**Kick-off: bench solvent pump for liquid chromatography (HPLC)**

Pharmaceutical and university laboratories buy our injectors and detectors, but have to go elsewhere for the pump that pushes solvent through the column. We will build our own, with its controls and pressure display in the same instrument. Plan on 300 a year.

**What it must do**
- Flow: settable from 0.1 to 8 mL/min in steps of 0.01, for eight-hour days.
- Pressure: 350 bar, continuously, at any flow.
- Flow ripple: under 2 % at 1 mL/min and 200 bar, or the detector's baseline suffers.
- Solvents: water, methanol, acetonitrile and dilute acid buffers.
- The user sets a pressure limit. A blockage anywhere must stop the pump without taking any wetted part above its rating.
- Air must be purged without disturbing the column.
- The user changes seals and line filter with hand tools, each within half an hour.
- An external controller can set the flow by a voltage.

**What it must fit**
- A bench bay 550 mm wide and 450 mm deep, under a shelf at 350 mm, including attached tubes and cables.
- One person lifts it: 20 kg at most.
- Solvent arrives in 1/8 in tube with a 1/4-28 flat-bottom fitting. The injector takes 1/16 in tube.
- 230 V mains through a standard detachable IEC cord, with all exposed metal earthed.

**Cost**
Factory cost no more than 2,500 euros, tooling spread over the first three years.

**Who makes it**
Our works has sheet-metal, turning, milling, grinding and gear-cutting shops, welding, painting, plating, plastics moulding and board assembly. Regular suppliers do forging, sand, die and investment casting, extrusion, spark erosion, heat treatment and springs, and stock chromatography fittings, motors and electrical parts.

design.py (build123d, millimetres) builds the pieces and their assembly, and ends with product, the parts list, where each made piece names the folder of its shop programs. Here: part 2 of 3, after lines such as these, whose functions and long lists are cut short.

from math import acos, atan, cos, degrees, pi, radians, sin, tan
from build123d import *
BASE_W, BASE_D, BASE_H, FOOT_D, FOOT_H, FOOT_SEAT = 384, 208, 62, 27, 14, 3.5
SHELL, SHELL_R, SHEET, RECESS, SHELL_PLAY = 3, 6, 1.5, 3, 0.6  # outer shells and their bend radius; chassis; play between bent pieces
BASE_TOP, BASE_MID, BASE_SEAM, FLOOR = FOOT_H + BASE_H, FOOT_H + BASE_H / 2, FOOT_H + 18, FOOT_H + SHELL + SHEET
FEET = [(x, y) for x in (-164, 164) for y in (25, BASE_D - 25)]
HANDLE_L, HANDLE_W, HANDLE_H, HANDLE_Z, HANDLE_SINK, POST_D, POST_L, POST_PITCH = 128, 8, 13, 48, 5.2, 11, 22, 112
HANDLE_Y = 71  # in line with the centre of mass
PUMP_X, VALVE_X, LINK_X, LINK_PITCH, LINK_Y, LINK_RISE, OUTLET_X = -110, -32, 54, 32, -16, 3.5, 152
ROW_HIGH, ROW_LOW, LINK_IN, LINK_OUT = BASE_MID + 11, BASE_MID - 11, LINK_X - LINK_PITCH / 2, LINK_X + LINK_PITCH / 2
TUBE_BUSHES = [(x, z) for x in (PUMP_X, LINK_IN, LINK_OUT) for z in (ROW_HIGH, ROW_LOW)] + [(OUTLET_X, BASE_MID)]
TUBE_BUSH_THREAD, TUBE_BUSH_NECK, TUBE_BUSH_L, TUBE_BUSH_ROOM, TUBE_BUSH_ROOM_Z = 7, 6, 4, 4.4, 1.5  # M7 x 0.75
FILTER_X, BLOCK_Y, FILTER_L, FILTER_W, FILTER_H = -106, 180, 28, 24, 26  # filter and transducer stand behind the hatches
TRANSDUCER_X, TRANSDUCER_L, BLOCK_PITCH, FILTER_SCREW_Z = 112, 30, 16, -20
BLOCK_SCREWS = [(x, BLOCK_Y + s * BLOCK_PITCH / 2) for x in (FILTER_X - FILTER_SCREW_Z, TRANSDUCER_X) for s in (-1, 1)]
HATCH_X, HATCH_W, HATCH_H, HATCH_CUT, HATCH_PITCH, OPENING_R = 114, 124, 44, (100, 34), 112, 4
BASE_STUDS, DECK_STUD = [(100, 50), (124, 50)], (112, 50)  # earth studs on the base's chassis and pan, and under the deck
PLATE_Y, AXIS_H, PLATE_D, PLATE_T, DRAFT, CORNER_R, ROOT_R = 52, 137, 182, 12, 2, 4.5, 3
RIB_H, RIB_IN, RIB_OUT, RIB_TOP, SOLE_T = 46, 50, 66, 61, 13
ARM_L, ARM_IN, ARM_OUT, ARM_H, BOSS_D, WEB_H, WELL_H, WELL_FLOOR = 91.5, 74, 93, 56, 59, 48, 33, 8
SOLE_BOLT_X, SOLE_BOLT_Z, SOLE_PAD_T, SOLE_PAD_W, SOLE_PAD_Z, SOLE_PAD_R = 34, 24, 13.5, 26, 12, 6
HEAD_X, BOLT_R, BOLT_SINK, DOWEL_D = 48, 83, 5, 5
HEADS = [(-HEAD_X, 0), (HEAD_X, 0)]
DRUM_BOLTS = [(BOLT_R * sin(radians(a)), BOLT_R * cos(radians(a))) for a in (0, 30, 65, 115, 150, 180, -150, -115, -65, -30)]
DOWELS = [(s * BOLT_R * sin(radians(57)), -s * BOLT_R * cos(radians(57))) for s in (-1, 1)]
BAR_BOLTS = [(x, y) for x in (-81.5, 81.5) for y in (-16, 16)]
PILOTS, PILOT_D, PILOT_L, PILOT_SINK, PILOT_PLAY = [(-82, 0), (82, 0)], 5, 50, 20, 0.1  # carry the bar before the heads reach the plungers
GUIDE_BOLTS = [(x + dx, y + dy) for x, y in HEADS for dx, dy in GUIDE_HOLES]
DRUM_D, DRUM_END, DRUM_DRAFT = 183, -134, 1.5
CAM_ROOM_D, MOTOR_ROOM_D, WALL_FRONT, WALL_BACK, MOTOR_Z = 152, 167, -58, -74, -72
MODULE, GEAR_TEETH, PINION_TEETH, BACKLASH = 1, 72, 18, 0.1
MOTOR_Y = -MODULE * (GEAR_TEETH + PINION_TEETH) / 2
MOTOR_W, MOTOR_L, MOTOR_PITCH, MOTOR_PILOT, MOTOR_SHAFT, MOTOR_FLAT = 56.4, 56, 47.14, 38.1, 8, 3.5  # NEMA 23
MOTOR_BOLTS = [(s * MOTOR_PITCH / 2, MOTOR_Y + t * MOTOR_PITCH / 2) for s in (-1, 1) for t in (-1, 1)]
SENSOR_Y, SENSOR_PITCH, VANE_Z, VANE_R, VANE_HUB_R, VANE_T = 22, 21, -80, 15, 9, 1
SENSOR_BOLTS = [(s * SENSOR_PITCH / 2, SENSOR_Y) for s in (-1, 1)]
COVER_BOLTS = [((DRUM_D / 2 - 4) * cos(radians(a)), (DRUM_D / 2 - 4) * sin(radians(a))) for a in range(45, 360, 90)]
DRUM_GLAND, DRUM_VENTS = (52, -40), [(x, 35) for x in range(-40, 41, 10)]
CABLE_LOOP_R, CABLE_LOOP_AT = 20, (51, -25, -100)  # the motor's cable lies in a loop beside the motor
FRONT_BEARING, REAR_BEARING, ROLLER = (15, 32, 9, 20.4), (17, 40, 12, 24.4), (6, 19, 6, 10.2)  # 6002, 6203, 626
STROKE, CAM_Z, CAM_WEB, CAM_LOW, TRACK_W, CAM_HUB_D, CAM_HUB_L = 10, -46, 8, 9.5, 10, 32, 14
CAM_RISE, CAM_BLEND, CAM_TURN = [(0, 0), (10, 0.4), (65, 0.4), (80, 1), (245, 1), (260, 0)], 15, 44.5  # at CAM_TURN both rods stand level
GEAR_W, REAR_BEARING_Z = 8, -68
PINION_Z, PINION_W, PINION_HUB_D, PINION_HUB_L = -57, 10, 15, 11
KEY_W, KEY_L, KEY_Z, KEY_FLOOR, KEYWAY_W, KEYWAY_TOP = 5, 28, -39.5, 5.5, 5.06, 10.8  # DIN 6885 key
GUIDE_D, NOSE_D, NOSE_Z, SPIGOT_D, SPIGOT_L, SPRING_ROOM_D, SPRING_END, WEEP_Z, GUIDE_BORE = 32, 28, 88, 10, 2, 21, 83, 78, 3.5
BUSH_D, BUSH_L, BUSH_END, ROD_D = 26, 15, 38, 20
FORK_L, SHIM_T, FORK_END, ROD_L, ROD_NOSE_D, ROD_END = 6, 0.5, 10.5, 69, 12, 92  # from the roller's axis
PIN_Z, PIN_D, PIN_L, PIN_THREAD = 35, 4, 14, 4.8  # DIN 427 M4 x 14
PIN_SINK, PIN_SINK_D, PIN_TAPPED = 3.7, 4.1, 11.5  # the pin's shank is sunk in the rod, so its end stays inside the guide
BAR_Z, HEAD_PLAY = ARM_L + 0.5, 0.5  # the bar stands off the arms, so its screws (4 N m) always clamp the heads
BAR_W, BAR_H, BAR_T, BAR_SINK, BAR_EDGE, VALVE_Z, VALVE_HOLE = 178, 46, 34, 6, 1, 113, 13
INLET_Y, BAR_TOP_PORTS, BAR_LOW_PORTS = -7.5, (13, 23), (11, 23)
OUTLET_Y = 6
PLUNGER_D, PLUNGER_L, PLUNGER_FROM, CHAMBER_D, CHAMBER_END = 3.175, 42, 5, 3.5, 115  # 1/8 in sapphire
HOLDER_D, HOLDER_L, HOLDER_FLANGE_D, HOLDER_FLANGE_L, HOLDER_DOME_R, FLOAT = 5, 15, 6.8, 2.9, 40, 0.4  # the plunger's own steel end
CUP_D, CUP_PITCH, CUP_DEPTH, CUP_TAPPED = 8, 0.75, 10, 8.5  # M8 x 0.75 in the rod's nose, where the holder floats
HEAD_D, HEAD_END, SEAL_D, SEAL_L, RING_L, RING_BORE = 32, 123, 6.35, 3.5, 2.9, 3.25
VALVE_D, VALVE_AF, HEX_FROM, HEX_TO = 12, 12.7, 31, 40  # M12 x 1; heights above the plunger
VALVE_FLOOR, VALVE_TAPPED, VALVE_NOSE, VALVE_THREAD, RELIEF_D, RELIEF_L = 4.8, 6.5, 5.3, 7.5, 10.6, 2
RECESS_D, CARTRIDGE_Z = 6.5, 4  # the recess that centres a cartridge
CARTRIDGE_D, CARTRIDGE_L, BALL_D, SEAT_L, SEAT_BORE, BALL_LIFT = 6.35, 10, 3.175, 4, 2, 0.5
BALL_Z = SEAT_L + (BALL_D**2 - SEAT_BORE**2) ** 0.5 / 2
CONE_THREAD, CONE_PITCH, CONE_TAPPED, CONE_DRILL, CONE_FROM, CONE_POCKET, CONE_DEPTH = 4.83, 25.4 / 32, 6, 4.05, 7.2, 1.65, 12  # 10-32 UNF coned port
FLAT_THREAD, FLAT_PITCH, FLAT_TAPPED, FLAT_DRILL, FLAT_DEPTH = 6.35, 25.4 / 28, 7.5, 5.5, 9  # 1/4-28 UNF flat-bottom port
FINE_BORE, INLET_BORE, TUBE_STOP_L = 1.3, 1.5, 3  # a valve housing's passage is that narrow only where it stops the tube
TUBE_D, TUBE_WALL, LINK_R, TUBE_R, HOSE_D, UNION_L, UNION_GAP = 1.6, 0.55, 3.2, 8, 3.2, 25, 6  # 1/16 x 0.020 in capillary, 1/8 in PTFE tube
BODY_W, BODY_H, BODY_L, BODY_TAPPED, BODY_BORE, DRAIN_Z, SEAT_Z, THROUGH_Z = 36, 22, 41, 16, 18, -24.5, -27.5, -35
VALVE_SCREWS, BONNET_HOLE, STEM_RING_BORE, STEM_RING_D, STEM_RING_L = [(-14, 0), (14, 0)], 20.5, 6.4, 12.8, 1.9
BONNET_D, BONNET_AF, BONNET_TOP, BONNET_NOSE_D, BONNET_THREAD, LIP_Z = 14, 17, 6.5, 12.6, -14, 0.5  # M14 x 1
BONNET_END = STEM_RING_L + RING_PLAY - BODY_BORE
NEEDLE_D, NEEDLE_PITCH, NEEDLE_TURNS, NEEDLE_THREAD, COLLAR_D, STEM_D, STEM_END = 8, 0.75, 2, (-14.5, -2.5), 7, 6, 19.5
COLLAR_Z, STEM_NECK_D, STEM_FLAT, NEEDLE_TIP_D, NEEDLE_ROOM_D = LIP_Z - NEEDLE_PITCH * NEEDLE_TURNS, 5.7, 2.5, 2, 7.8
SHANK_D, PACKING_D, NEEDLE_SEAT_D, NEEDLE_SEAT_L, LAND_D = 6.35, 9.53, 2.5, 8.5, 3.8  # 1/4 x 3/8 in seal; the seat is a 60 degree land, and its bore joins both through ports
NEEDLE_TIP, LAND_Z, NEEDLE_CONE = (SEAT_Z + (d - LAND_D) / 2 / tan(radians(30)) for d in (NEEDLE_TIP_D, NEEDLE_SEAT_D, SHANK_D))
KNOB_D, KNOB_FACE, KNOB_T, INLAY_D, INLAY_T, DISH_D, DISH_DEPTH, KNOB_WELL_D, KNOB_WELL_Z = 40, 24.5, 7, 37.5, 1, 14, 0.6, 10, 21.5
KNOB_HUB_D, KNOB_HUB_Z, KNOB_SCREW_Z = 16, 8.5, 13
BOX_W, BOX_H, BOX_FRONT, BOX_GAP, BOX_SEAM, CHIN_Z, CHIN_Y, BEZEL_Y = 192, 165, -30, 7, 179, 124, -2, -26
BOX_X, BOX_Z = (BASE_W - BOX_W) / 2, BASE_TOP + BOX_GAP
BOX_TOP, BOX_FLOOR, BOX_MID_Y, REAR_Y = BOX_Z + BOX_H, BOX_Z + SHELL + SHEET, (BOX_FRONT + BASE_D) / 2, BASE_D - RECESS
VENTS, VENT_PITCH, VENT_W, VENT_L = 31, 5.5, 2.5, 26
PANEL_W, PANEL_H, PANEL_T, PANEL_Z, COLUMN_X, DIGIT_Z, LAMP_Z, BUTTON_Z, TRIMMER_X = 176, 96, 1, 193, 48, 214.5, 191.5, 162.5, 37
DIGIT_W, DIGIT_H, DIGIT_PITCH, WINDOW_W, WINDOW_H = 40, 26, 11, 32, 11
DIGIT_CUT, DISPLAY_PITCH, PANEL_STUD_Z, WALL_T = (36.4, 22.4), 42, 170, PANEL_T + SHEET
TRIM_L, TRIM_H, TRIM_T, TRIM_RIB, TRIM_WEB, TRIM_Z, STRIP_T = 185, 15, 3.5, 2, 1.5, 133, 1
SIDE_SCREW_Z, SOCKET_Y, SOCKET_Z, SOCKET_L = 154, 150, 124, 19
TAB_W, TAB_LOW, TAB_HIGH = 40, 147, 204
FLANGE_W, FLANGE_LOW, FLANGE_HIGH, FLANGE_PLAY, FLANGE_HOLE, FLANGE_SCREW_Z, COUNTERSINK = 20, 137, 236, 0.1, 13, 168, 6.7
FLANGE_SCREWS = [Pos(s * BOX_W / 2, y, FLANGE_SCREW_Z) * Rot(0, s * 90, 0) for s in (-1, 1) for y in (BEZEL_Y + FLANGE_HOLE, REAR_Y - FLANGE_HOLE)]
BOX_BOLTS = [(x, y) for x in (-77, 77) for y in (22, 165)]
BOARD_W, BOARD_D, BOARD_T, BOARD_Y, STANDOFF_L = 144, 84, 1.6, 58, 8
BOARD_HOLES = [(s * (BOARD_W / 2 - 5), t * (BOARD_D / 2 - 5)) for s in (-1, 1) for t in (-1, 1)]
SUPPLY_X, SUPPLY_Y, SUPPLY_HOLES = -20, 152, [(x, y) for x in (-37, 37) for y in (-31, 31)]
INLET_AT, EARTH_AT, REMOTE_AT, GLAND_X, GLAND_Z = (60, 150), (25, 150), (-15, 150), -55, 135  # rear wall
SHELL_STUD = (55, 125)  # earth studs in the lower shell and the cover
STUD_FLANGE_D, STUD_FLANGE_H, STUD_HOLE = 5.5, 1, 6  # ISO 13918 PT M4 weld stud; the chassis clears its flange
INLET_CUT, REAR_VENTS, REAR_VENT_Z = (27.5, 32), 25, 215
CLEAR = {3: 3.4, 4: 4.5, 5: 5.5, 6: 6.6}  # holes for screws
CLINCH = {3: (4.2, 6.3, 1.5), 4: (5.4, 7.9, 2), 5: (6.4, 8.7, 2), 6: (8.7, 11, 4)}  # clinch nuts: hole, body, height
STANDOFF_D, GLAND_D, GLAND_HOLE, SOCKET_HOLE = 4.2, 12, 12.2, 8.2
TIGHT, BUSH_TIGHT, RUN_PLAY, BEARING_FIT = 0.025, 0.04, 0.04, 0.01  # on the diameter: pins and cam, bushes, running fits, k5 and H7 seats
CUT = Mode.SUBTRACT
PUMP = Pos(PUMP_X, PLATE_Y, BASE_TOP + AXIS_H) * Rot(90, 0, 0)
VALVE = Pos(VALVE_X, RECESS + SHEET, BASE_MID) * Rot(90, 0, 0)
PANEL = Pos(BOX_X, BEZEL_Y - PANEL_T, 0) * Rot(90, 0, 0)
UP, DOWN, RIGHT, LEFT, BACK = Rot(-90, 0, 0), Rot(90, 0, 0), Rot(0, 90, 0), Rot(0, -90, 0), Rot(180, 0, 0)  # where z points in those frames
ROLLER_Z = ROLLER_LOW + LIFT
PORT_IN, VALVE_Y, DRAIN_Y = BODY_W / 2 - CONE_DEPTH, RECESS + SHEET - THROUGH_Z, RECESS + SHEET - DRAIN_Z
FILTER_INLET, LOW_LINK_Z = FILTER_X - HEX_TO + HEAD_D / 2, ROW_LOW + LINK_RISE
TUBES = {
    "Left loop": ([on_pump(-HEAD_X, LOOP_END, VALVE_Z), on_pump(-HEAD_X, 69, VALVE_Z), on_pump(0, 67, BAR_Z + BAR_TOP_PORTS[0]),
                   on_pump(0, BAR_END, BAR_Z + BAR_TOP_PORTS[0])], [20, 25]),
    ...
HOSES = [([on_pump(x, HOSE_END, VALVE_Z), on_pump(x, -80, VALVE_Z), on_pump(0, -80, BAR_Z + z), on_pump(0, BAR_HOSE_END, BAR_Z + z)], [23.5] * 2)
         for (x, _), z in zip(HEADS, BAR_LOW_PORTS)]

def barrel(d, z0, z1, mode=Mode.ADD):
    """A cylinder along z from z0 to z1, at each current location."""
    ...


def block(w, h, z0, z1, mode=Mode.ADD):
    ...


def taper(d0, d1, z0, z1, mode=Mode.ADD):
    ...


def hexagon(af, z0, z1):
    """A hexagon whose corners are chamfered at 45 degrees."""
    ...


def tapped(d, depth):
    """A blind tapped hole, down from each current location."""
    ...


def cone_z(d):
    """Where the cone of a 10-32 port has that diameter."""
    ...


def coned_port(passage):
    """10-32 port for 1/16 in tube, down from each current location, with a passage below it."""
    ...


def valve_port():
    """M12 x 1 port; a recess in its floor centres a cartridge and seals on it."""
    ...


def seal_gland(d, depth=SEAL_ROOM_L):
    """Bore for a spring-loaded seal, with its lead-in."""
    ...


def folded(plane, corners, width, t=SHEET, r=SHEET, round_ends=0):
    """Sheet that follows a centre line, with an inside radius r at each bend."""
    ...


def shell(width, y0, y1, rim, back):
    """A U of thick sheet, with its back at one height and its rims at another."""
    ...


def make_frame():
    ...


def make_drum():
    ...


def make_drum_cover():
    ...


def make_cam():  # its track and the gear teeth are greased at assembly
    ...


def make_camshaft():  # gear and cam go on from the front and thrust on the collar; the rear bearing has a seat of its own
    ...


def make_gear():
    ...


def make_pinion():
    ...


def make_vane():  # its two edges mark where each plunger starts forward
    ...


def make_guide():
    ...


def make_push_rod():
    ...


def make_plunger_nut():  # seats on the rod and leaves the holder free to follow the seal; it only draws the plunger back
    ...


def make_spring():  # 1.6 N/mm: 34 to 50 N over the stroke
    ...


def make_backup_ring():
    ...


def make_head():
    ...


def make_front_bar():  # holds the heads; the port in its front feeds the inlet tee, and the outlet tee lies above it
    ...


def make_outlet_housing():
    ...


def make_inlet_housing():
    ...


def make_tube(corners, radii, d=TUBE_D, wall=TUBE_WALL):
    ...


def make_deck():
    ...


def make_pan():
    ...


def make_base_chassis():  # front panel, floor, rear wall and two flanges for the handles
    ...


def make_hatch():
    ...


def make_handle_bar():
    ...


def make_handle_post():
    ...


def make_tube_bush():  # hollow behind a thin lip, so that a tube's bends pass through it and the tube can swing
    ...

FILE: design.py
def make_valve_body():
    with BuildPart() as body:
        block(BODY_W, BODY_H, -BODY_L, 0)
        barrel(BONNET_D, -BODY_TAPPED, 0, CUT)
        barrel(BONNET_D - 1, -BODY_BORE, 0, CUT)
        with Locations((0, 0, -BODY_BORE)):
            seal_gland(PACKING_D)
        barrel(NEEDLE_ROOM_D, SEAT_Z, 0, CUT)
        taper(NEEDLE_SEAT_D, LAND_D, LAND_Z, SEAT_Z, CUT)
        barrel(NEEDLE_SEAT_D, SEAT_Z - NEEDLE_SEAT_L, 0, CUT)
        with Locations(Pos(-BODY_W / 2, 0, DRAIN_Z) * LEFT, Pos(-BODY_W / 2, 0, THROUGH_Z) * LEFT, Pos(BODY_W / 2, 0, THROUGH_Z) * RIGHT):
            coned_port(PORT_IN)
        with Locations(VALVE_SCREWS):
            tapped(3, 8)
    return body.part


def make_bonnet():  # passes through the panel and is tightened on the body, metal to metal, to 15 N m
    with BuildPart() as bonnet:
        barrel(BONNET_D, BONNET_THREAD, -RELIEF_L)
        chamfer(bonnet.edges().filter_by(GeomType.CIRCLE), 0.69)
        barrel(BONNET_NOSE_D, BONNET_END, 0)
        add(hexagon(BONNET_AF, 0, BONNET_TOP))
        barrel(NEEDLE_D, BONNET_END, LIP_Z - 1.25, CUT)
        barrel(NEEDLE_D - NEEDLE_PITCH, BONNET_END, LIP_Z, CUT)
        barrel(STEM_D + 0.1, LIP_Z, BONNET_TOP, CUT)
    return bonnet.part


def make_stem_ring():  # backs up the needle's seal
    return make_sleeve(STEM_RING_BORE, STEM_RING_D, STEM_RING_L)


def make_needle():  # its point is hardened and ground, so that it beds into the soft seat without galling
    with BuildPart() as needle:
        barrel(NEEDLE_D, *NEEDLE_THREAD)
        chamfer(needle.edges().filter_by(GeomType.CIRCLE), 0.49)
        taper(NEEDLE_TIP_D, SHANK_D, NEEDLE_TIP, NEEDLE_CONE)
        barrel(SHANK_D, NEEDLE_CONE, NEEDLE_THREAD[0])
        barrel(COLLAR_D, NEEDLE_THREAD[1], COLLAR_Z)
        barrel(STEM_NECK_D, COLLAR_Z, COLLAR_Z + RELIEF_L)
        barrel(STEM_D - RUN_PLAY, COLLAR_Z + RELIEF_L, STEM_END)
        with Locations((0, STEM_FLAT + 1)):
            block(STEM_D, 2, KNOB_SCREW_Z - 3, KNOB_SCREW_Z + 3, CUT)
        with Locations((0, 0, STEM_END)):
            tapped(3, 5.5)
    return needle.part

def make_knob():
    with BuildPart() as knob:
        barrel(KNOB_D, KNOB_FACE - KNOB_T, KNOB_FACE)
        chamfer(knob.edges().filter_by(GeomType.CIRCLE), 0.5)
        barrel(KNOB_HUB_D, KNOB_HUB_Z, KNOB_FACE)
        barrel(INLAY_D + 0.2, KNOB_FACE - INLAY_T, KNOB_FACE, CUT)
        barrel(KNOB_WELL_D, KNOB_WELL_Z, KNOB_FACE, CUT)
        barrel(CLEAR[3], STEM_END, KNOB_FACE, CUT)
        barrel(STEM_D, KNOB_HUB_Z, STEM_END, CUT)
        with Locations(Pos(0, 0, KNOB_SCREW_Z) * UP):
            barrel(4, 0, KNOB_HUB_D, CUT)
    return knob.part


def make_knob_inlay():
    with BuildPart() as inlay:
        barrel(INLAY_D, 0, INLAY_T)
        barrel(KNOB_WELL_D, 0, INLAY_T, CUT)
        taper(KNOB_WELL_D, DISH_D, INLAY_T - DISH_DEPTH, INLAY_T, CUT)
    return inlay.part

def make_filter_body():  # z along the passage, y up
    with BuildPart() as body:
        with Locations((0, FLOOR - ROW_LOW + FILTER_H / 2)):
            block(FILTER_W, FILTER_H, -FILTER_L, 0)
        valve_port()
        with Locations(Pos(0, 0, -FILTER_L) * BACK):
            coned_port(FILTER_L - CONE_DEPTH)
        with Locations([Pos(s * BLOCK_PITCH / 2, FLOOR - ROW_LOW, FILTER_SCREW_Z) * DOWN for s in (-1, 1)]):
            tapped(4, 7)
    return body.part


# Control box

def make_cover():
    return shell(BOX_W, BOX_FRONT, BASE_D, BOX_SEAM, BOX_TOP)


def make_cover_tab():
    with BuildPart() as tab:
        with BuildSketch():
            with Locations((0, (TAB_LOW + TAB_HIGH) / 2 - SIDE_SCREW_Z)):
                RectangleRounded(TAB_W, TAB_HIGH - TAB_LOW, 3)
            Circle(CLINCH[4][0] / 2, mode=CUT)
        extrude(amount=SHELL)
    return tab.part


def box_floor_holes():
    with Locations(BOX_BOLTS):
        barrel(CLEAR[4], BOX_Z, BOX_FLOOR, CUT)
    with Locations((SUPPLY_X, SUPPLY_Y)), Locations(SUPPLY_HOLES):
        barrel(CLEAR[3], BOX_Z, BOX_FLOOR, CUT)


def make_lower_shell():
    bend_z = BOX_Z + SHELL + SHELL_R
    with BuildPart() as lower:
        add(shell(BOX_W, BOX_FRONT, BASE_D, BOX_SEAM, BOX_Z))
        with BuildSketch(Plane.YZ):
            Polygon((BOX_FRONT, CHIN_Z), (BOX_FRONT, BOX_Z), (CHIN_Y, BOX_Z), (CHIN_Y, bend_z), align=None)
        extrude(amount=BOX_W, both=True, mode=CUT)
        box_floor_holes()
        with Locations(Pos(0, BOX_MID_Y, SIDE_SCREW_Z) * RIGHT):
            barrel(4 + 2 * SHELL_PLAY, -BOX_W, BOX_W, CUT)
        with Locations(Pos(0, SOCKET_Y, SOCKET_Z) * LEFT):
            barrel(SOCKET_HOLE, 0, BOX_W, CUT)
        with Locations(FLANGE_SCREWS):
            CounterSinkHole(CLEAR[3] / 2, COUNTERSINK / 2, SHELL, 90)
    return lower.part


def panel_holes():
    """Cut-outs that panel and chassis share."""
    with BuildSketch() as holes:
        with Locations((-COLUMN_X, 0), (COLUMN_X, 0)):
            with Locations((0, DIGIT_Z)):
                Rectangle(*DIGIT_CUT)
            with Locations((0, LAMP_Z)):
                Circle(3.5)
            with Locations((0, BUTTON_Z)):
                Circle(6.1)
        with Locations((0, LAMP_Z)):
            Circle(3.1)
        with Locations((TRIMMER_X, LAMP_Z)):
            Circle(1.75)
    return holes.sketch


def make_box_chassis():  # front with its vented chin, floor and rear wall
    inside, low, top = BOX_W - 2 * SHELL, BOX_FLOOR - SHEET / 2, BOX_TOP - SHELL - SHELL_PLAY
    front, rear = BEZEL_Y + SHEET / 2, REAR_Y - SHEET / 2
    knee, toe = Vector(front, CHIN_Z), Vector(CHIN_Y + 6, low)
    slope, side = (knee - toe).normalized(), (inside - SHEET) / 2 - FLANGE_PLAY
    with BuildPart() as chassis:
        add(folded(Plane.YZ, [(toe + knee) / 2, toe, (rear, low), (rear, CHIN_Z)], inside - 2 * SHELL_R))
        add(folded(Plane.YZ, [(front, top), knee, toe + slope * 2], inside - 2 * SHELL_PLAY, round_ends=SHELL_R))
        add(folded(Plane.YZ, [(rear, top), (rear, BOX_FLOOR + SHEET)], inside - 2 * SHELL_PLAY, round_ends=SHELL_R))
        for y, way in ((front, 1), (rear, -1)):
            with Locations((-side, y), (side, y)):
                block(4 * SHEET, SHEET, FLANGE_LOW - SHEET, FLANGE_HIGH + SHEET, CUT)  # leaves a relief at each end of the bend
            tip = y + way * (FLANGE_W - SHEET / 2)
            add(folded(Plane.XY.offset((FLANGE_LOW + FLANGE_HIGH) / 2), [(-side, tip), (-side, y), (side, y), (side, tip)], FLANGE_HIGH - FLANGE_LOW, round_ends=SHELL))
        with Locations(FLANGE_SCREWS):
            barrel(CLINCH[3][0], -2 * SHELL, 0, CUT)
        with BuildSketch(Plane((0, (toe + knee).X / 2, (toe + knee).Y / 2), (1, 0, 0), (0, -slope.Y, slope.X))):
            with GridLocations(VENT_PITCH, 0, VENTS, 1):
                SlotOverall(VENT_L, VENT_W, rotation=90)
        extrude(amount=SHEET, both=True, mode=CUT)
        with BuildSketch(Plane.XZ.offset(-front)):
            add(panel_holes())
            with Locations((0, DIGIT_Z)):
                Rectangle(WINDOW_W - 4, WINDOW_H - 2)
                with GridLocations(DISPLAY_PITCH, 0, 2, 1):
                    Circle(STANDOFF_D / 2)
            with Locations((0, PANEL_STUD_Z)):
                Circle(STUD_HOLE / 2)
        extrude(amount=SHEET, both=True, mode=CUT)
        with BuildSketch(Plane.XZ.offset(-rear)):
            with Locations(INLET_AT):
                Rectangle(*INLET_CUT)
            for d, centre in ((4, EARTH_AT), (SOCKET_HOLE, REMOTE_AT), (GLAND_HOLE, (GLAND_X, GLAND_Z))):
                with Locations(centre):
                    Circle(d / 2)
            with Locations((0, REAR_VENT_Z)), GridLocations(VENT_PITCH, 0, REAR_VENTS, 1):
                SlotOverall(VENT_L, VENT_W, rotation=90)
        extrude(amount=SHEET, both=True, mode=CUT)
        box_floor_holes()
        with Locations((0, BOARD_Y)), Locations(BOARD_HOLES):
            barrel(STANDOFF_D, BOX_Z, BOX_FLOOR, CUT)
        with Locations(SHELL_STUD):
            barrel(STUD_HOLE, BOX_Z, BOX_FLOOR, CUT)
    return chassis.part


def make_panel():
    with BuildPart() as panel:
        with BuildSketch():
            with Locations((0, PANEL_Z)):
                Rectangle(PANEL_W, PANEL_H)
            add(panel_holes(), mode=CUT)
            with Locations((0, DIGIT_Z)):
                Rectangle(WINDOW_W + 0.3, WINDOW_H + 0.3, mode=CUT)
        extrude(amount=PANEL_T)
    return panel.part


def make_window():
    with BuildPart() as window:
        block(WINDOW_W, WINDOW_H, 0, PANEL_T)
    return window.part


def make_trim():
    with BuildPart() as trim:
        block(TRIM_L, TRIM_H, 0, TRIM_T)
        block(TRIM_L, TRIM_H - 2 * TRIM_RIB, TRIM_WEB, TRIM_T, CUT)
        fillet(trim.edges().filter_by(Axis.X).group_by(Axis.Z)[-1], 0.5)
    return trim.part


def make_name_strip():
    with BuildPart() as strip:
        block(TRIM_L, TRIM_H - 2 * TRIM_RIB - 0.4, 0, STRIP_T)
    return strip.part


def make_board():
    with BuildPart() as board:
        block(BOARD_W, BOARD_D, 0, BOARD_T)
        with Locations(BOARD_HOLES):
            barrel(3.2, 0, BOARD_T, CUT)
    return board.part


# Bought parts

def make_sleeve(bore, d, length, edge=0):
    with BuildPart() as sleeve:
        barrel(d, 0, length)
        if edge:
            chamfer(sleeve.edges().filter_by(GeomType.CIRCLE), edge)
        if bore:
            barrel(bore, 0, length, CUT)
    return sleeve.part


def make_cap_screw(d, length):
    head, key = {3: (5.5, 2.5), 4: (7, 3), 5: (8.5, 4), 6: (10, 5)}[d]
    with BuildPart() as screw:
        barrel(head, 0, d)
        barrel(d, -length, 0)
        chamfer([screw.edges().sort_by(Axis.Z)[k] for k in (0, -1)], 0.1 * d)
        with BuildSketch(Plane.XY.offset(d)):
            RegularPolygon(key / 2, 6, major_radius=False)
        extrude(amount=-0.55 * d, mode=CUT)
    return screw.part


def make_pan_screw(d, length):
    head, height = {3: (5.6, 2.4), 4: (8, 3.1), 5: (9.5, 3.7)}[d]
    with BuildPart() as screw:
        barrel(head, 0, height)
        fillet(screw.edges().sort_by(Axis.Z)[-1], 0.55 * height)
        barrel(d, -length, 0)
        for w, h in ((d, 0.2 * d), (0.2 * d, d)):
            block(w, h, 0.45 * height, height, CUT)
    return screw.part


def make_countersunk_screw(d, length):
    with BuildPart() as screw:
        barrel(d, -length, 0)
        taper(d, 2.24 * d, -0.62 * d, 0)
        with BuildSketch():
            RegularPolygon(d / 3, 6, major_radius=False)
        extrude(amount=-0.4 * d, mode=CUT)
    return screw.part


def make_round_head_screw(d, length):
    with BuildPart() as screw:
        Sphere(d, arc_size1=0, align=(Align.CENTER, Align.CENTER, Align.MIN))
        barrel(d, -length, 0)
        block(0.25 * d, 2 * d, 0.5 * d, d, CUT)
    return screw.part


def make_guide_pin():  # z = 0 where the thread meets the plain shank
    with BuildPart() as pin:
        barrel(PIN_D, -PIN_THREAD, PIN_L - PIN_THREAD)
        chamfer(pin.edges().filter_by(GeomType.CIRCLE), 0.4)
        block(PIN_D, 0.6, PIN_L - PIN_THREAD - 1.2, PIN_L - PIN_THREAD, CUT)
    return pin.part


def make_set_screw(d, length):
    with BuildPart() as screw:
        barrel(d, -length, 0)
        chamfer(screw.edges().sort_by(Axis.Z)[0], 0.12 * d)
        with BuildSketch():
            RegularPolygon(d / 4, 6, major_radius=False)
        extrude(amount=-d / 2, mode=CUT)
    return screw.part


def make_nut(d, af, height):
    with BuildPart() as nut:
        with BuildSketch():
            RegularPolygon(af / 2, 6, major_radius=False)
            Circle(d / 2, mode=CUT)
        extrude(amount=height)
    return nut.part


def make_clinch_nut(d):
    shank, body, height = CLINCH[d]
    with BuildPart() as nut:
        barrel(body, 0, height)
        barrel(shank, -0.9, 0)
        barrel(d, -0.9, height, CUT)
    return nut.part


def make_bearing(bore, d, width, inner):
    return make_sleeve(bore, inner, width), make_sleeve(inner + 0.1, d, width, 0.3)


def make_key():
    with BuildPart() as key:
        with BuildSketch(Plane.YZ):
            SlotOverall(KEY_L, KEY_W, rotation=90)
        extrude(amount=KEY_W)
    return key.part


def make_motor():
    with BuildPart() as motor:
        block(MOTOR_W, MOTOR_W, -MOTOR_L, 0)
        chamfer(motor.edges().filter_by(Axis.Z), 4)
        with GridLocations(MOTOR_PITCH, MOTOR_PITCH, 2, 2):
            barrel(5.1, -5, 0, CUT)
            block(9.6, 9.6, -MOTOR_L, -5, CUT)
        barrel(MOTOR_PILOT, 0, 1.6)
        barrel(MOTOR_SHAFT + 0.2, -4, 1.6, CUT)
        with Locations((MOTOR_W / 2, 0)):
            block(6, 8, 6 - MOTOR_L, 10 - MOTOR_L)  # leads
    return motor.part


def make_motor_shaft():
    with BuildPart() as shaft:
        barrel(MOTOR_SHAFT, -3.8, 21)
        with Locations((0, MOTOR_FLAT + 1)):
            block(MOTOR_SHAFT, 2, 6, 21, CUT)
    return shaft.part


def make_sensor():
    with BuildPart() as sensor:
        block(SENSOR_PITCH + 7, 8, -3, 0)
        with Locations((0, -4)):
            block(10, 16, -14, -3)
        with Locations((0, -9)):
            block(10, 6, -10.5, -5.5, CUT)
        with GridLocations(SENSOR_PITCH, 0, 2, 1):
            barrel(3.2, -3, 0, CUT)
    return sensor.part


def make_plunger_holder():  # its domed end lets the plunger tilt
    with BuildPart() as holder:
        barrel(HOLDER_FLANGE_D, 0, HOLDER_FLANGE_L)
        with Locations((0, 0, HOLDER_DOME_R)):
            Sphere(HOLDER_DOME_R, mode=Mode.INTERSECT)
        barrel(HOLDER_D, HOLDER_FLANGE_L, HOLDER_L)
        barrel(PLUNGER_D, PLUNGER_FROM, HOLDER_L, CUT)
    return holder.part


def make_seal(rod, bore):
    with BuildPart() as seal:
        barrel(bore + 0.25, 0, SEAL_L)  # drawn free: both lips press
        barrel(bore - 0.85, 1.5, SEAL_L, CUT)  # the spring's groove opens toward the pressure
        barrel(rod + 0.85, 0, SEAL_L)
        barrel(rod - 0.25, 0, SEAL_L, CUT)
    return seal.part


def make_cartridge():  # flow along +z; the roof has three holes round the ball's stop
    with BuildPart() as cartridge:
        barrel(CARTRIDGE_D, 0, CARTRIDGE_L)
        barrel(SEAT_BORE, 0, SEAT_L, CUT)
        barrel(4.4, SEAT_L, BALL_Z + BALL_D / 2 + BALL_LIFT, CUT)
        barrel(4.4, CARTRIDGE_L - 1.5, CARTRIDGE_L - 0.7, CUT)
        barrel(SEAT_BORE, CARTRIDGE_L - 1, CARTRIDGE_L, CUT)
        with PolarLocations(1.5, 3):
            barrel(1.2, BALL_Z, CARTRIDGE_L - 1, CUT)
    return cartridge.part


def make_ball():
    with BuildPart() as ball:
        Sphere(BALL_D / 2)
    return ball.part


def make_frit():
    return make_sleeve(SEAT_BORE, CARTRIDGE_D, CARTRIDGE_L)


def make_tube_nut():  # with its ferrule; z = 0 at the port's mouth
    with BuildPart() as nut:
        add(hexagon(6.35, 1.5, 6))
        barrel(CONE_THREAD, 1.5 - CONE_TAPPED, 1.5)
        barrel(3.9, cone_z(3.9), 0)
        taper(2, 3.9, cone_z(2), cone_z(3.9))
        barrel(TUBE_D, -CONE_DEPTH, 6, CUT)
    return nut.part


def make_hose_nut():
    with BuildPart() as nut:
        add(hexagon(8, 2, 10))
        barrel(FLAT_THREAD, 1.5 - FLAT_TAPPED, 2)
        barrel(5.3, -FLAT_DEPTH, 0)
        barrel(HOSE_D, -FLAT_DEPTH, 10, CUT)
    return nut.part


def make_end_nut():  # z = 0 at the tube's end
    with BuildPart() as nut:
        add(hexagon(8, -14, -7))
        barrel(7.6, -15.5, -14)
        taper(3, 1.9, -7, -3.5)
        barrel(TUBE_D, -16, 0, CUT)
    return nut.part


def make_union():
    with BuildPart() as union:
        add(hexagon(8, -1.5, 1.5))
        barrel(CONE_THREAD, -5, 5)
        for s in (-1, 1):
            add(hexagon(8, *sorted((4 * s, 10.5 * s))))
            barrel(7.6, 10.5 * s, UNION_L / 2 * s)
            barrel(TUBE_D, UNION_GAP / 2 * s, UNION_L / 2 * s, CUT)
        barrel(FINE_BORE, -UNION_GAP, UNION_GAP, CUT)
    return union.part


def make_transducer():  # z along the passage, y up
    with BuildPart() as transducer:
        with Locations((0, FLOOR - ROW_LOW + FILTER_H / 2)):
            block(FILTER_W, FILTER_H, -TRANSDUCER_L / 2, TRANSDUCER_L / 2)
        with Locations(Pos(0, 0, TRANSDUCER_L / 2), Pos(0, 0, -TRANSDUCER_L / 2) * BACK):
            coned_port(TRANSDUCER_L / 2 - CONE_DEPTH)
        with Locations(RIGHT):
            barrel(14, FILTER_W / 2, FILTER_W / 2 + 10)  # gauge housing
        with Locations([Pos(s * BLOCK_PITCH / 2, FLOOR - ROW_LOW, 0) * DOWN for s in (-1, 1)]):
            barrel(4, -7, 0, CUT)
    return transducer.part


def make_foot():  # its screw clamps through a moulded-in steel washer
    with BuildPart() as foot:
        taper(FOOT_D - 2, FOOT_D, -FOOT_H, 0)
        fillet(foot.edges().sort_by(Axis.Z)[0], 1.2)
        barrel(5.3, -FOOT_H, 0, CUT)
        barrel(11, -FOOT_H, -FOOT_SEAT, CUT)
    return foot.part


def make_gland():
    with BuildPart() as gland:
        barrel(GLAND_D, -8, 5.5)
        with BuildSketch():
            RegularPolygon(7.5, 6, major_radius=False)
        extrude(amount=3.5)
        barrel(16.7, 5.5, 22)
        fillet(gland.edges().sort_by(Axis.Z)[-1], 3)
        barrel(6, -8, 22, CUT)
    return gland.part


def barbs(half_width, wall, width):
    """Two snaps that spring out behind a wall."""
    with BuildPart() as snaps:
        with BuildSketch(Plane.XZ):
            Polygon((half_width - 0.6, -wall - 0.05), (half_width + 0.6, -wall - 0.05), (half_width - 0.6, -wall - 6), align=None)
            mirror(about=Plane.YZ)
        extrude(amount=width / 2, both=True)
    return snaps.part


def make_digit_switch():
    with BuildPart() as switch:
        block(DIGIT_W, DIGIT_H, 0, 3)
        block(DIGIT_CUT[0] - 0.4, DIGIT_CUT[1] - 0.4, -30, 0)
        add(barbs(DIGIT_CUT[0] / 2, WALL_T, 8))
        with GridLocations(DIGIT_PITCH, 0, 4, 1):
            block(0.4, DIGIT_H, 2.6, 3, CUT)
        with GridLocations(DIGIT_PITCH, 0, 3, 1):
            block(9, 10, 3, 4)
            block(6, 7.5, 2, 4, CUT)  # the digit's window
        with GridLocations(DIGIT_PITCH, 17, 3, 2):
            block(9, 4.4, 1.5, 3, CUT)
            block(7, 3, 1.5, 5)  # up and down keys
    return switch.part


def make_lamp():
    with BuildPart() as lamp:
        taper(9, 8, 0, 2.5)
        barrel(6.8, -14, 0)
        add(barbs(3.5, WALL_T, 2))
        barrel(5, 0, 2.5, CUT)
        with GridLocations(2.5, 0, 2, 1):
            block(0.6, 1.5, -19, -14)
    return lamp.part


def make_lamp_lens():
    with BuildPart() as lens:
        barrel(5, 0, 4)
        fillet(lens.edges().sort_by(Axis.Z)[-1], 2)
    return lens.part


def make_toggle():
    with BuildPart() as toggle:
        block(13.2, 7.9, -WALL_T - 9.7, -WALL_T)
        barrel(6, -WALL_T, 6.5)
        barrel(4.4, 2, 6.5, CUT)
        with GridLocations(4.7, 0, 3, 1):
            block(0.8, 2, -WALL_T - 14, -WALL_T)
    return toggle.part


def make_toggle_lever():
    with BuildPart() as lever:
        Sphere(2.15)
        taper(2, 3.6, 0, 12)
        fillet(lever.edges().sort_by(Axis.Z)[-1], 1.2)
    return lever.part


def make_button_switch():
    with BuildPart() as switch:
        barrel(16, -WALL_T - 20, -WALL_T)
        barrel(12, -WALL_T, 4.5)
        barrel(10.2, -1, 4.5, CUT)
        with GridLocations(8, 0, 2, 1):
            block(0.5, 2.8, -WALL_T - 26, -WALL_T)
    return switch.part


def make_button():
    with BuildPart() as button:
        barrel(10, 1.5, 9)
        fillet(button.edges().sort_by(Axis.Z)[-1], 0.8)
    return button.part


def make_dress_nut():
    with BuildPart() as nut:
        barrel(17, 0, 2)
        taper(17, 13, 2, 4.5)
        barrel(12, 0, 4.5, CUT)
        with PolarLocations(8.6, 40):
            barrel(0.7, 0, 3, CUT)
    return nut.part


def make_trimmer():
    with BuildPart() as trimmer:
        block(10, 10, -WALL_T - 6, -WALL_T)
        barrel(3, -WALL_T, -1)
        block(0.6, 3, -2, -1, CUT)
    return trimmer.part


def make_display():
    with BuildPart() as display:
        block(DISPLAY_PITCH + 8, 16, -BOARD_T, 0)
        block(WINDOW_W - 4, 12, 0, 6)
        with GridLocations(DISPLAY_PITCH, 0, 2, 1):
            barrel(3.2, -BOARD_T, 0, CUT)
    return display.part


def make_supply():
    with BuildPart() as supply:
        block(99, 82, 0, 1.5)
        with Locations((-8.5, 0)):
            block(82, 82, 0, 30)
            with GridLocations(16, 16, 4, 4):
                block(10, 3, 29, 30, CUT)
        with Locations((40, -14)):
            block(15, 49, 0, 17)
            with GridLocations(0, 9.5, 1, 5):
                barrel(6.5, 17, 19.5)  # L, N, earth, minus, plus
        with Locations(SUPPLY_HOLES):
            barrel(3, 0, 2, CUT)
    return supply.part

def make_mains_inlet():  # IEC 60320 C14; its drawer takes a 5 x 20 T1A fuse
    with BuildPart() as inlet:
        block(31, 36, 0, 3)
        block(INLET_CUT[0] - 0.4, INLET_CUT[1] - 0.4, -24, 0)
        add(barbs(INLET_CUT[0] / 2, SHEET, 8))
        with BuildSketch(Plane.XY.offset(3)):
            Polygon((-12.3, -3.3), (12.3, -3.3), (12.3, 8.3), (7.3, 13.3), (-7.3, 13.3), (-12.3, 8.3), align=None)
        extrude(amount=-16.5, mode=CUT)
        with Locations((-7, 3), (7, 3), (0, 7)):
            block(2, 4, -14, 1.5)
            block(0.8, 6.3, -32, -24)
        with Locations((0, -10)):
            block(24, 8, 3, 4)  # fuse drawer
    return inlet.part


def make_weld_stud():
    with BuildPart() as stud:
        barrel(STUD_FLANGE_D, 0, STUD_FLANGE_H)
        barrel(4, 0, 10)
    return stud.part


def make_earth_tag():
    with BuildPart() as tag:
        barrel(8, 0, 0.8)
        with Locations((0, 9)):
            block(4, 12, 0, 0.8)
        barrel(4.3, 0, 0.8, CUT)
    return tag.part


def make_socket():
    with BuildPart() as socket:
        barrel(10, 0, SOCKET_L + 6)
        barrel(8, -9, 0)
        barrel(7, SOCKET_L, SOCKET_L + 6, CUT)
    return socket.part


def make_plug():
    with BuildPart() as plug:
        barrel(16, 0, 20)
        chamfer(plug.edges().filter_by(GeomType.CIRCLE), 0.6)
        barrel(16, 5.5, 6.5, CUT)
        barrel(14.5, 5.5, 6.5)
        with PolarLocations(8.1, 30):
            barrel(0.9, 6.5, 14, CUT)
        barrel(9, 20, 25)
        barrel(10, 0, 6, CUT)
    return plug.part


if __name__ == "__main__":
    SIDES = [PUMP * Pos(x, y, 0) for x, y in HEADS]

    RODS = [side * Pos(0, 0, ROLLER_Z) for side in SIDES]
    UPPER, LOWER = ([side * Pos(0, 0, VALVE_Z) * way for side in SIDES] for way in (UP, DOWN))
    CARTRIDGES = [p * Pos(0, 0, z) for z in (-CARTRIDGE_Z - CARTRIDGE_L, CARTRIDGE_Z) for p in UPPER]
    BAR, MOTOR, DRUM_BACK = PUMP * Pos(0, 0, BAR_Z), PUMP * Pos(0, MOTOR_Y, MOTOR_Z), PUMP * Pos(0, 0, DRUM_END - SHEET)
    SHAFT, MOTOR_TURNED = PUMP * Rot(0, 0, CAM_TURN), MOTOR * Rot(0, 0, -CAM_TURN * GEAR_TEETH / PINION_TEETH)
    FILTER, TRANSDUCER = (Pos(x, BLOCK_Y, ROW_LOW) * Rot(90, -90, 0) for x in (FILTER_X, TRANSDUCER_X))
    HATCHES = [Pos(s * HATCH_X, REAR_Y, BASE_MID) * UP for s in (-1, 1)]
    HATCH_SEATS = [hatch * Pos(s * HATCH_PITCH / 2, 0, 0) for hatch in HATCHES for s in (-1, 1)]
    HANDLES = [Pos(-BASE_W / 2, HANDLE_Y, HANDLE_Z) * LEFT, Pos(BASE_W / 2, HANDLE_Y, HANDLE_Z) * RIGHT]
    POST_SEATS = [side * Pos(0, s * POST_PITCH / 2, 0) for side in HANDLES for s in (-1, 1)]
    BUSH_SEATS = [Pos(x, RECESS, z) * DOWN for x, z in TUBE_BUSHES]
    SOLE_SEATS = [Pos(PUMP_X + s * SOLE_BOLT_X, PLATE_Y - SOLE_BOLT_Z, BASE_TOP) for s in (-1, 1)]
    BOX, BOARD = Pos(BOX_X, 0, 0), Pos(BOX_X, BOARD_Y, BOX_FLOOR - SHEET + STANDOFF_L)
    BOX_SIDES = [Pos(BOX_X + s * BOX_W / 2, BOX_MID_Y, 0) * Rot(90, s * 90, 0) for s in (-1, 1)]
    COLUMNS, DISPLAY = [PANEL * Pos(s * COLUMN_X, 0, 0) for s in (-1, 1)], PANEL * Pos(0, DIGIT_Z, -PANEL_T - STANDOFF_L)
    BUTTONS, LAMPS, DIGITS = ([p * Pos(0, z, 0) for p in COLUMNS] for z in (BUTTON_Z, LAMP_Z, DIGIT_Z))
    TOGGLE, SUPPLY = PANEL * Pos(0, LAMP_Z, 0), Pos(BOX_X + SUPPLY_X, SUPPLY_Y, BOX_FLOOR)
    MAINS, EARTH, REMOTE, *GLANDS = (Pos(BOX_X + x, REAR_Y, z) * Rot(90, 180, 0) for x, z in (INLET_AT, EARTH_AT, REMOTE_AT, (GLAND_X, GLAND_Z), (GLAND_X, BASE_MID)))
    GLANDS.append(DRUM_BACK * Pos(*DRUM_GLAND) * BACK)
    CABLE_LOOP = PUMP * Pos(*CABLE_LOOP_AT)
    EARTHS = [EARTH * Pos(0, 0, -SHEET) * BACK, PANEL * Pos(0, PANEL_STUD_Z, -WALL_T) * BACK,  # where the tags lie: chassis, panel, lower shell, cover
              BOX * Pos(*SHELL_STUD, BOX_FLOOR), BOX * Pos(*SHELL_STUD, BOX_TOP - SHELL - STUD_FLANGE_H) * BACK,
              *[Pos(x, y, FLOOR) for x, y in BASE_STUDS], Pos(*DECK_STUD, BASE_TOP - SHELL - STUD_FLANGE_H) * BACK,  # base chassis, pan, deck
              BOX * Pos(*BOX_BOLTS[3], BOX_FLOOR) * Rot(0, 0, 180)]  # under the box screw that earths the deck
    SOCKET, SENSOR = Pos(0, SOCKET_Y - BOX_MID_Y, SOCKET_Z) * BOX_SIDES[0], PUMP * Pos(0, SENSOR_Y, MOTOR_Z)
    NUT_SEATS = [*[p * Pos(0, 0, HEX_TO) for p in UPPER], *[BAR * Pos(0, BAR_H / 2, z) * UP for z in BAR_TOP_PORTS], BAR * Pos(0, OUTLET_Y, 0) * BACK,
                 VALVE * Pos(-BODY_W / 2, 0, THROUGH_Z) * LEFT, VALVE * Pos(-BODY_W / 2, 0, DRAIN_Z) * LEFT, VALVE * Pos(BODY_W / 2, 0, THROUGH_Z) * RIGHT,
                 FILTER * Pos(0, 0, HEX_TO - HEAD_D / 2), FILTER * Pos(0, 0, -FILTER_L) * BACK,
                 TRANSDUCER * Pos(0, 0, -TRANSDUCER_L / 2) * BACK, TRANSDUCER * Pos(0, 0, TRANSDUCER_L / 2)]
    HOSE_SEATS = [*[p * Pos(0, 0, HEX_TO) for p in LOWER], *[BAR * Pos(0, -BAR_H / 2, z) * DOWN for z in BAR_LOW_PORTS]]
    TUBE_ENDS = [Plane(p[-1], z_dir=Vector(p[-1]) - p[-2]).location for p in (TUBES["Drain tube"][0], TUBES["Outlet tube"][0])]
    front_inner, front_outer = make_bearing(*FRONT_BEARING)
    rear_inner, rear_outer = make_bearing(*REAR_BEARING)
    roller_inner, roller_outer = make_bearing(*ROLLER)
    housing, button_switch, dress_nut, toothed_washer = make_outlet_housing(), make_button_switch(), make_dress_nut(), make_sleeve(4.3, 8, 0.5)

    def copies(piece, places, x=0, y=0, z=0, way=Rot()):
        return [place * Pos(x, y, z) * way * piece for place in places]

    def spread(piece, place, points, z=0, way=Rot()):
        return [place * Pos(x, y, z) * way * piece for x, y in points]

    assembly = Compound(children=[
        Pos() * make_pan(),  # Pan-1
        Pos() * make_base_chassis(),  # Base chassis-1
        Pos() * make_deck(),  # Deck-1
        *spread(make_foot(), Pos(), FEET, FOOT_H),  # Foot
        *spread(make_pan_screw(5, 12), Pos(), FEET, FOOT_H - FOOT_SEAT, BACK),  # Foot screw
        *spread(make_clinch_nut(5), Pos(), FEET, FLOOR),  # Foot nut
        *copies(make_handle_post(), POST_SEATS),  # Handle post
        *copies(make_handle_bar(), HANDLES, z=POST_L),  # Handle bar
        *copies(make_cap_screw(5, 35), POST_SEATS, z=POST_L + HANDLE_W - HANDLE_SINK),  # Handle screw
        *copies(make_clinch_nut(5), POST_SEATS, z=-SHELL - SHEET, way=BACK),  # Handle nut
        *copies(make_tube_bush(), BUSH_SEATS),  # Tube bush
        *copies(make_nut(TUBE_BUSH_THREAD, 10, 2), BUSH_SEATS, z=-SHEET, way=BACK),  # Bush nut
        *copies(make_hatch(), HATCHES),  # Hatch
        *copies(make_pan_screw(3, 6), HATCH_SEATS, z=SHEET),  # Hatch screw
        *copies(make_clinch_nut(3), HATCH_SEATS, z=-SHEET, way=BACK),  # Hatch nut
        VALVE * make_valve_body(),  # Valve body-1
        *spread(make_pan_screw(3, 8), VALVE, VALVE_SCREWS, SHEET),  # Valve screw
        VALVE * make_bonnet(),  # Bonnet-1
        VALVE * make_needle(),  # Needle-1
        VALVE * Pos(0, 0, BONNET_END - STEM_RING_L) * make_stem_ring(),  # Stem ring-1
        VALVE * Pos(0, 0, BONNET_END - STEM_RING_L) * BACK * make_seal(SHANK_D, PACKING_D),  # Needle seal-1
        VALVE * make_knob(),  # Knob-1
        VALVE * Pos(0, 0, KNOB_FACE - INLAY_T) * make_knob_inlay(),  # Knob inlay-1
        VALVE * Pos(0, 0, KNOB_WELL_Z) * make_round_head_screw(3, 6),  # Knob screw-1
        VALVE * Pos(0, STEM_FLAT + 5, KNOB_SCREW_Z) * UP * make_set_screw(4, 5),  # Knob set screw-1
        FILTER * make_filter_body(),  # Filter body-1
        FILTER * Pos(0, 0, -HEAD_D / 2) * housing,  # Filter cap-1
        FILTER * Pos(0, 0, CARTRIDGE_Z - HEAD_D / 2) * make_frit(),  # Frit-1
        TRANSDUCER * make_transducer(),  # Transducer-1
        *spread(make_pan_screw(4, 10), Pos(), BLOCK_SCREWS, FOOT_H, BACK),  # Block screw
        *copies(make_union(), [Pos(LINK_X, LINK_Y, z) * RIGHT for z in (ROW_HIGH, LOW_LINK_Z)]),  # Union
        *copies(make_tube_nut(), NUT_SEATS),  # Tube nut
        *copies(make_end_nut(), TUBE_ENDS),  # End nut
        Pos() * make_tube(*TUBES["Left loop"]),  # Left loop-1
        Pos() * make_tube(*TUBES["Right loop"]),  # Right loop-1
        Pos() * make_tube(*TUBES["Pump line"]),  # Pump line-1
        Pos() * make_tube(*TUBES["Drain tube"]),  # Drain tube-1
        Pos() * make_tube(*TUBES["Valve line"]),  # Valve line-1
        Pos() * make_tube(*TUBES["Filter feed"]),  # Filter feed-1
        Pos() * make_tube(*TUBES["Filter return"]),  # Filter return-1
        Pos() * make_tube(*TUBES["Transducer feed"]),  # Transducer feed-1
        Pos() * make_tube(*TUBES["Outlet tube"]),  # Outlet tube-1
        Pos() * make_tube(*HOSES[0], HOSE_D, 0.8),  # Left hose-1
        Pos() * make_tube(*HOSES[1], HOSE_D, 0.8),  # Right hose-1
        *copies(make_hose_nut(), HOSE_SEATS),  # Hose nut
        PUMP * make_frame(),  # Frame-1
        *copies(make_cap_screw(6, 25), SOLE_SEATS, z=SOLE_PAD_T + 1.6),  # Sole screw
        *copies(make_sleeve(6.4, 12, 1.6), SOLE_SEATS, z=SOLE_PAD_T),  # Sole washer
        *copies(make_clinch_nut(6), SOLE_SEATS, z=-SHELL, way=BACK),  # Sole nut
        PUMP * make_drum(),  # Drum-1
        *spread(make_cap_screw(5, 16), PUMP, DRUM_BOLTS, -BOLT_SINK),  # Drum screw
        *spread(make_sleeve(0, DOWEL_D, 20, 0.5), PUMP, DOWELS, -20),  # Dowel
        *spread(make_sleeve(0, PILOT_D, PILOT_L, 0.5), PUMP, PILOTS, ARM_L - PILOT_SINK),  # Bar dowel
        DRUM_BACK * make_drum_cover(),  # Drum cover-1
        *spread(make_pan_screw(3, 8), DRUM_BACK, COVER_BOLTS, 0, BACK),  # Drum cover screw
        SHAFT * make_camshaft(),  # Camshaft-1
        SHAFT * Pos(0, 0, CAM_Z) * make_cam(),  # Cam-1
        SHAFT * Pos(0, 0, CAM_Z - GEAR_W) * make_gear(),  # Gear-1
        SHAFT * Pos(KEY_FLOOR, 0, KEY_Z) * make_key(),  # Key-1
        PUMP * Pos(0, 0, -PLATE_T) * front_inner,  # Front bearing inner-1
        PUMP * Pos(0, 0, -PLATE_T) * front_outer,  # Front bearing outer-1
        PUMP * Pos(0, 0, REAR_BEARING_Z) * rear_inner,  # Rear bearing inner-1
        PUMP * Pos(0, 0, REAR_BEARING_Z) * rear_outer,  # Rear bearing outer-1
        SHAFT * Pos(0, 0, VANE_Z - VANE_T) * make_vane(),  # Vane-1
        SHAFT * Pos(0, 0, VANE_Z - VANE_T) * BACK * make_sleeve(4.3, 16, 1.2),  # Vane washer-1
        SHAFT * Pos(0, 0, VANE_Z - VANE_T - 1.2) * BACK * make_cap_screw(4, 8),  # Vane screw-1
        SENSOR * make_sensor(),  # Sensor-1
        *spread(make_cap_screw(3, 10), PUMP, SENSOR_BOLTS, MOTOR_Z - 3, BACK),  # Sensor screw
        MOTOR * make_motor(),  # Motor-1
        MOTOR_TURNED * make_motor_shaft(),  # Motor shaft-1
        *spread(make_cap_screw(4, 12), PUMP, MOTOR_BOLTS, MOTOR_Z - 5, BACK),  # Motor screw
        MOTOR_TURNED * Pos(0, 0, PINION_Z - MOTOR_Z) * make_pinion(),  # Pinion-1
        MOTOR_TURNED * Pos(0, MOTOR_FLAT + 4, PINION_Z - MOTOR_Z - PINION_HUB_L / 2) * UP * make_set_screw(3, 4),  # Pinion set screw-1
        *copies(make_guide(), SIDES),  # Guide
        *spread(make_cap_screw(3, 10), PUMP, GUIDE_BOLTS, RIB_H),  # Guide screw
        *copies(make_sleeve(ROD_D, BUSH_D + BUSH_TIGHT, BUSH_L, 0.6), [side * Pos(0, 0, z) for z in (BUSH_END - BUSH_L, -PLATE_T) for side in SIDES]),  # Guide bush
        *copies(make_push_rod(), RODS),  # Push rod

        *copies(make_spring(), RODS, z=ROD_L),  # Spring
        *copies(make_guide_pin(), RODS, y=PIN_SINK - ROD_D / 2, z=PIN_Z, way=DOWN),  # Guide pin
        *copies(make_sleeve(0, ROLLER[0], 18, 0.6), RODS, x=-9, way=RIGHT),  # Roller axle
        *copies(roller_inner, RODS, x=-ROLLER[2] / 2, way=RIGHT),  # Roller inner
        *copies(roller_outer, RODS, x=-ROLLER[2] / 2, way=RIGHT),  # Roller outer
        *copies(make_sleeve(ROLLER[0] + RUN_PLAY, 10, SHIM_T), [rod * way for rod in RODS for way in (LEFT, RIGHT)], z=ROLLER[2] / 2),  # Roller shim
        *copies(make_sleeve(0, PLUNGER_D, PLUNGER_L, 0.2), RODS, z=ROD_END - CUP_DEPTH + PLUNGER_FROM),  # Plunger
        *copies(make_plunger_holder(), RODS, z=ROD_END - CUP_DEPTH),  # Plunger holder
        *copies(make_plunger_nut(), RODS, z=ROD_END),  # Plunger nut
        *copies(make_head(), SIDES),  # Head
        *copies(make_seal(PLUNGER_D, SEAL_D), SIDES, z=NOSE_Z + SPIGOT_L + RING_L),  # Plunger seal
        *copies(make_backup_ring(), SIDES, z=NOSE_Z + SPIGOT_L),  # Backup ring
        BAR * make_front_bar(),  # Front bar-1

        *spread(make_cap_screw(6, 40), BAR, BAR_BOLTS, BAR_T - BAR_SINK),  # Bar screw
        *copies(housing, UPPER),  # Outlet housing
        *copies(make_inlet_housing(), LOWER),  # Inlet housing
        *copies(make_cartridge(), CARTRIDGES),  # Cartridge
        *copies(make_ball(), CARTRIDGES, z=BALL_Z),  # Ball
        BOX * make_lower_shell(),  # Lower shell-1
        BOX * make_box_chassis(),  # Box chassis-1
        *copies(make_countersunk_screw(3, 8), [BOX * seat for seat in FLANGE_SCREWS]),  # Flange screw
        *copies(make_clinch_nut(3), [BOX * seat for seat in FLANGE_SCREWS], z=-SHELL - FLANGE_PLAY - SHEET, way=BACK),  # Flange nut
        BOX * make_cover(),  # Cover-1
        *copies(make_cover_tab(), BOX_SIDES, y=SIDE_SCREW_Z, z=-2 * SHELL),  # Cover tab
        *copies(make_clinch_nut(4), BOX_SIDES, y=SIDE_SCREW_Z, z=-2 * SHELL, way=BACK),  # Tab nut
        *copies(make_cap_screw(4, 10), BOX_SIDES, y=SIDE_SCREW_Z),  # Side screw
        *spread(make_sleeve(4.3, 12, BOX_GAP), BOX, BOX_BOLTS, BASE_TOP),  # Box spacer
        *copies(make_pan_screw(4, 20), [*[BOX * Pos(x, y, BOX_FLOOR) for x, y in BOX_BOLTS[:3]], EARTHS[7] * Pos(0, 0, 1.3)]),  # Box screw
        *spread(make_clinch_nut(4), BOX, BOX_BOLTS, BASE_TOP - SHELL, BACK),  # Box nut
        PANEL * Pos(0, 0, -PANEL_T) * make_panel(),  # Panel-1
        PANEL * Pos(0, DIGIT_Z, -PANEL_T) * make_window(),  # Window-1
        PANEL * Pos(0, TRIM_Z, -PANEL_T) * make_trim(),  # Trim-1
        PANEL * Pos(0, TRIM_Z, TRIM_WEB - PANEL_T) * make_name_strip(),  # Name strip-1
        *copies(make_digit_switch(), DIGITS),  # Digit switch
        *copies(make_lamp(), LAMPS),  # Lamp
        *copies(make_lamp_lens(), LAMPS),  # Lamp lens
        TOGGLE * make_toggle(),  # Toggle-1
        TOGGLE * Pos(0, 0, 4.4) * Rot(0, -12.5, 0) * make_toggle_lever(),  # Toggle lever-1
        TOGGLE * make_sleeve(6, 10, 2.5, 0.6),  # Toggle nut-1
        BUTTONS[0] * button_switch,  # Power switch-1
        BUTTONS[0] * make_button(),  # Power button-1
        BUTTONS[1] * button_switch,  # Flow switch-1
        BUTTONS[1] * make_button(),  # Flow button-1
        *copies(dress_nut, BUTTONS),  # Dress nut
        PANEL * Pos(TRIMMER_X, LAMP_Z, 0) * make_trimmer(),  # Trimmer-1
        DISPLAY * make_display(),  # Display-1
        BOARD * make_board(),  # Board-1
        *copies(make_sleeve(3, STANDOFF_D, STANDOFF_L), BOARD_SEATS := [*[BOARD * Pos(x, y, 0) for x, y in BOARD_HOLES],
                *[DISPLAY * Pos(s * DISPLAY_PITCH / 2, 0, 0) * BACK for s in (-1, 1)]], z=-STANDOFF_L),  # Standoff
        *copies(make_pan_screw(3, 6), BOARD_SEATS, z=BOARD_T),  # Board screw
        SUPPLY * make_supply(),  # Power supply-1
        *spread(make_pan_screw(3, 6), SUPPLY, SUPPLY_HOLES, -SHELL - SHEET, BACK),  # Supply screw
        MAINS * make_mains_inlet(),  # Mains inlet-1
        *copies(make_sleeve(0, 4, 10), [EARTH * BACK, Pos(*BASE_STUDS[0], FLOOR - SHEET)]),  # Earth stud

        *copies(make_weld_stud(), [EARTHS[1] * Pos(0, 0, -SHEET), EARTHS[2] * Pos(0, 0, -SHEET), EARTHS[3] * Pos(0, 0, -STUD_FLANGE_H), EARTHS[5] * Pos(0, 0, -SHEET), EARTHS[6] * Pos(0, 0, -STUD_FLANGE_H)]),  # Weld stud
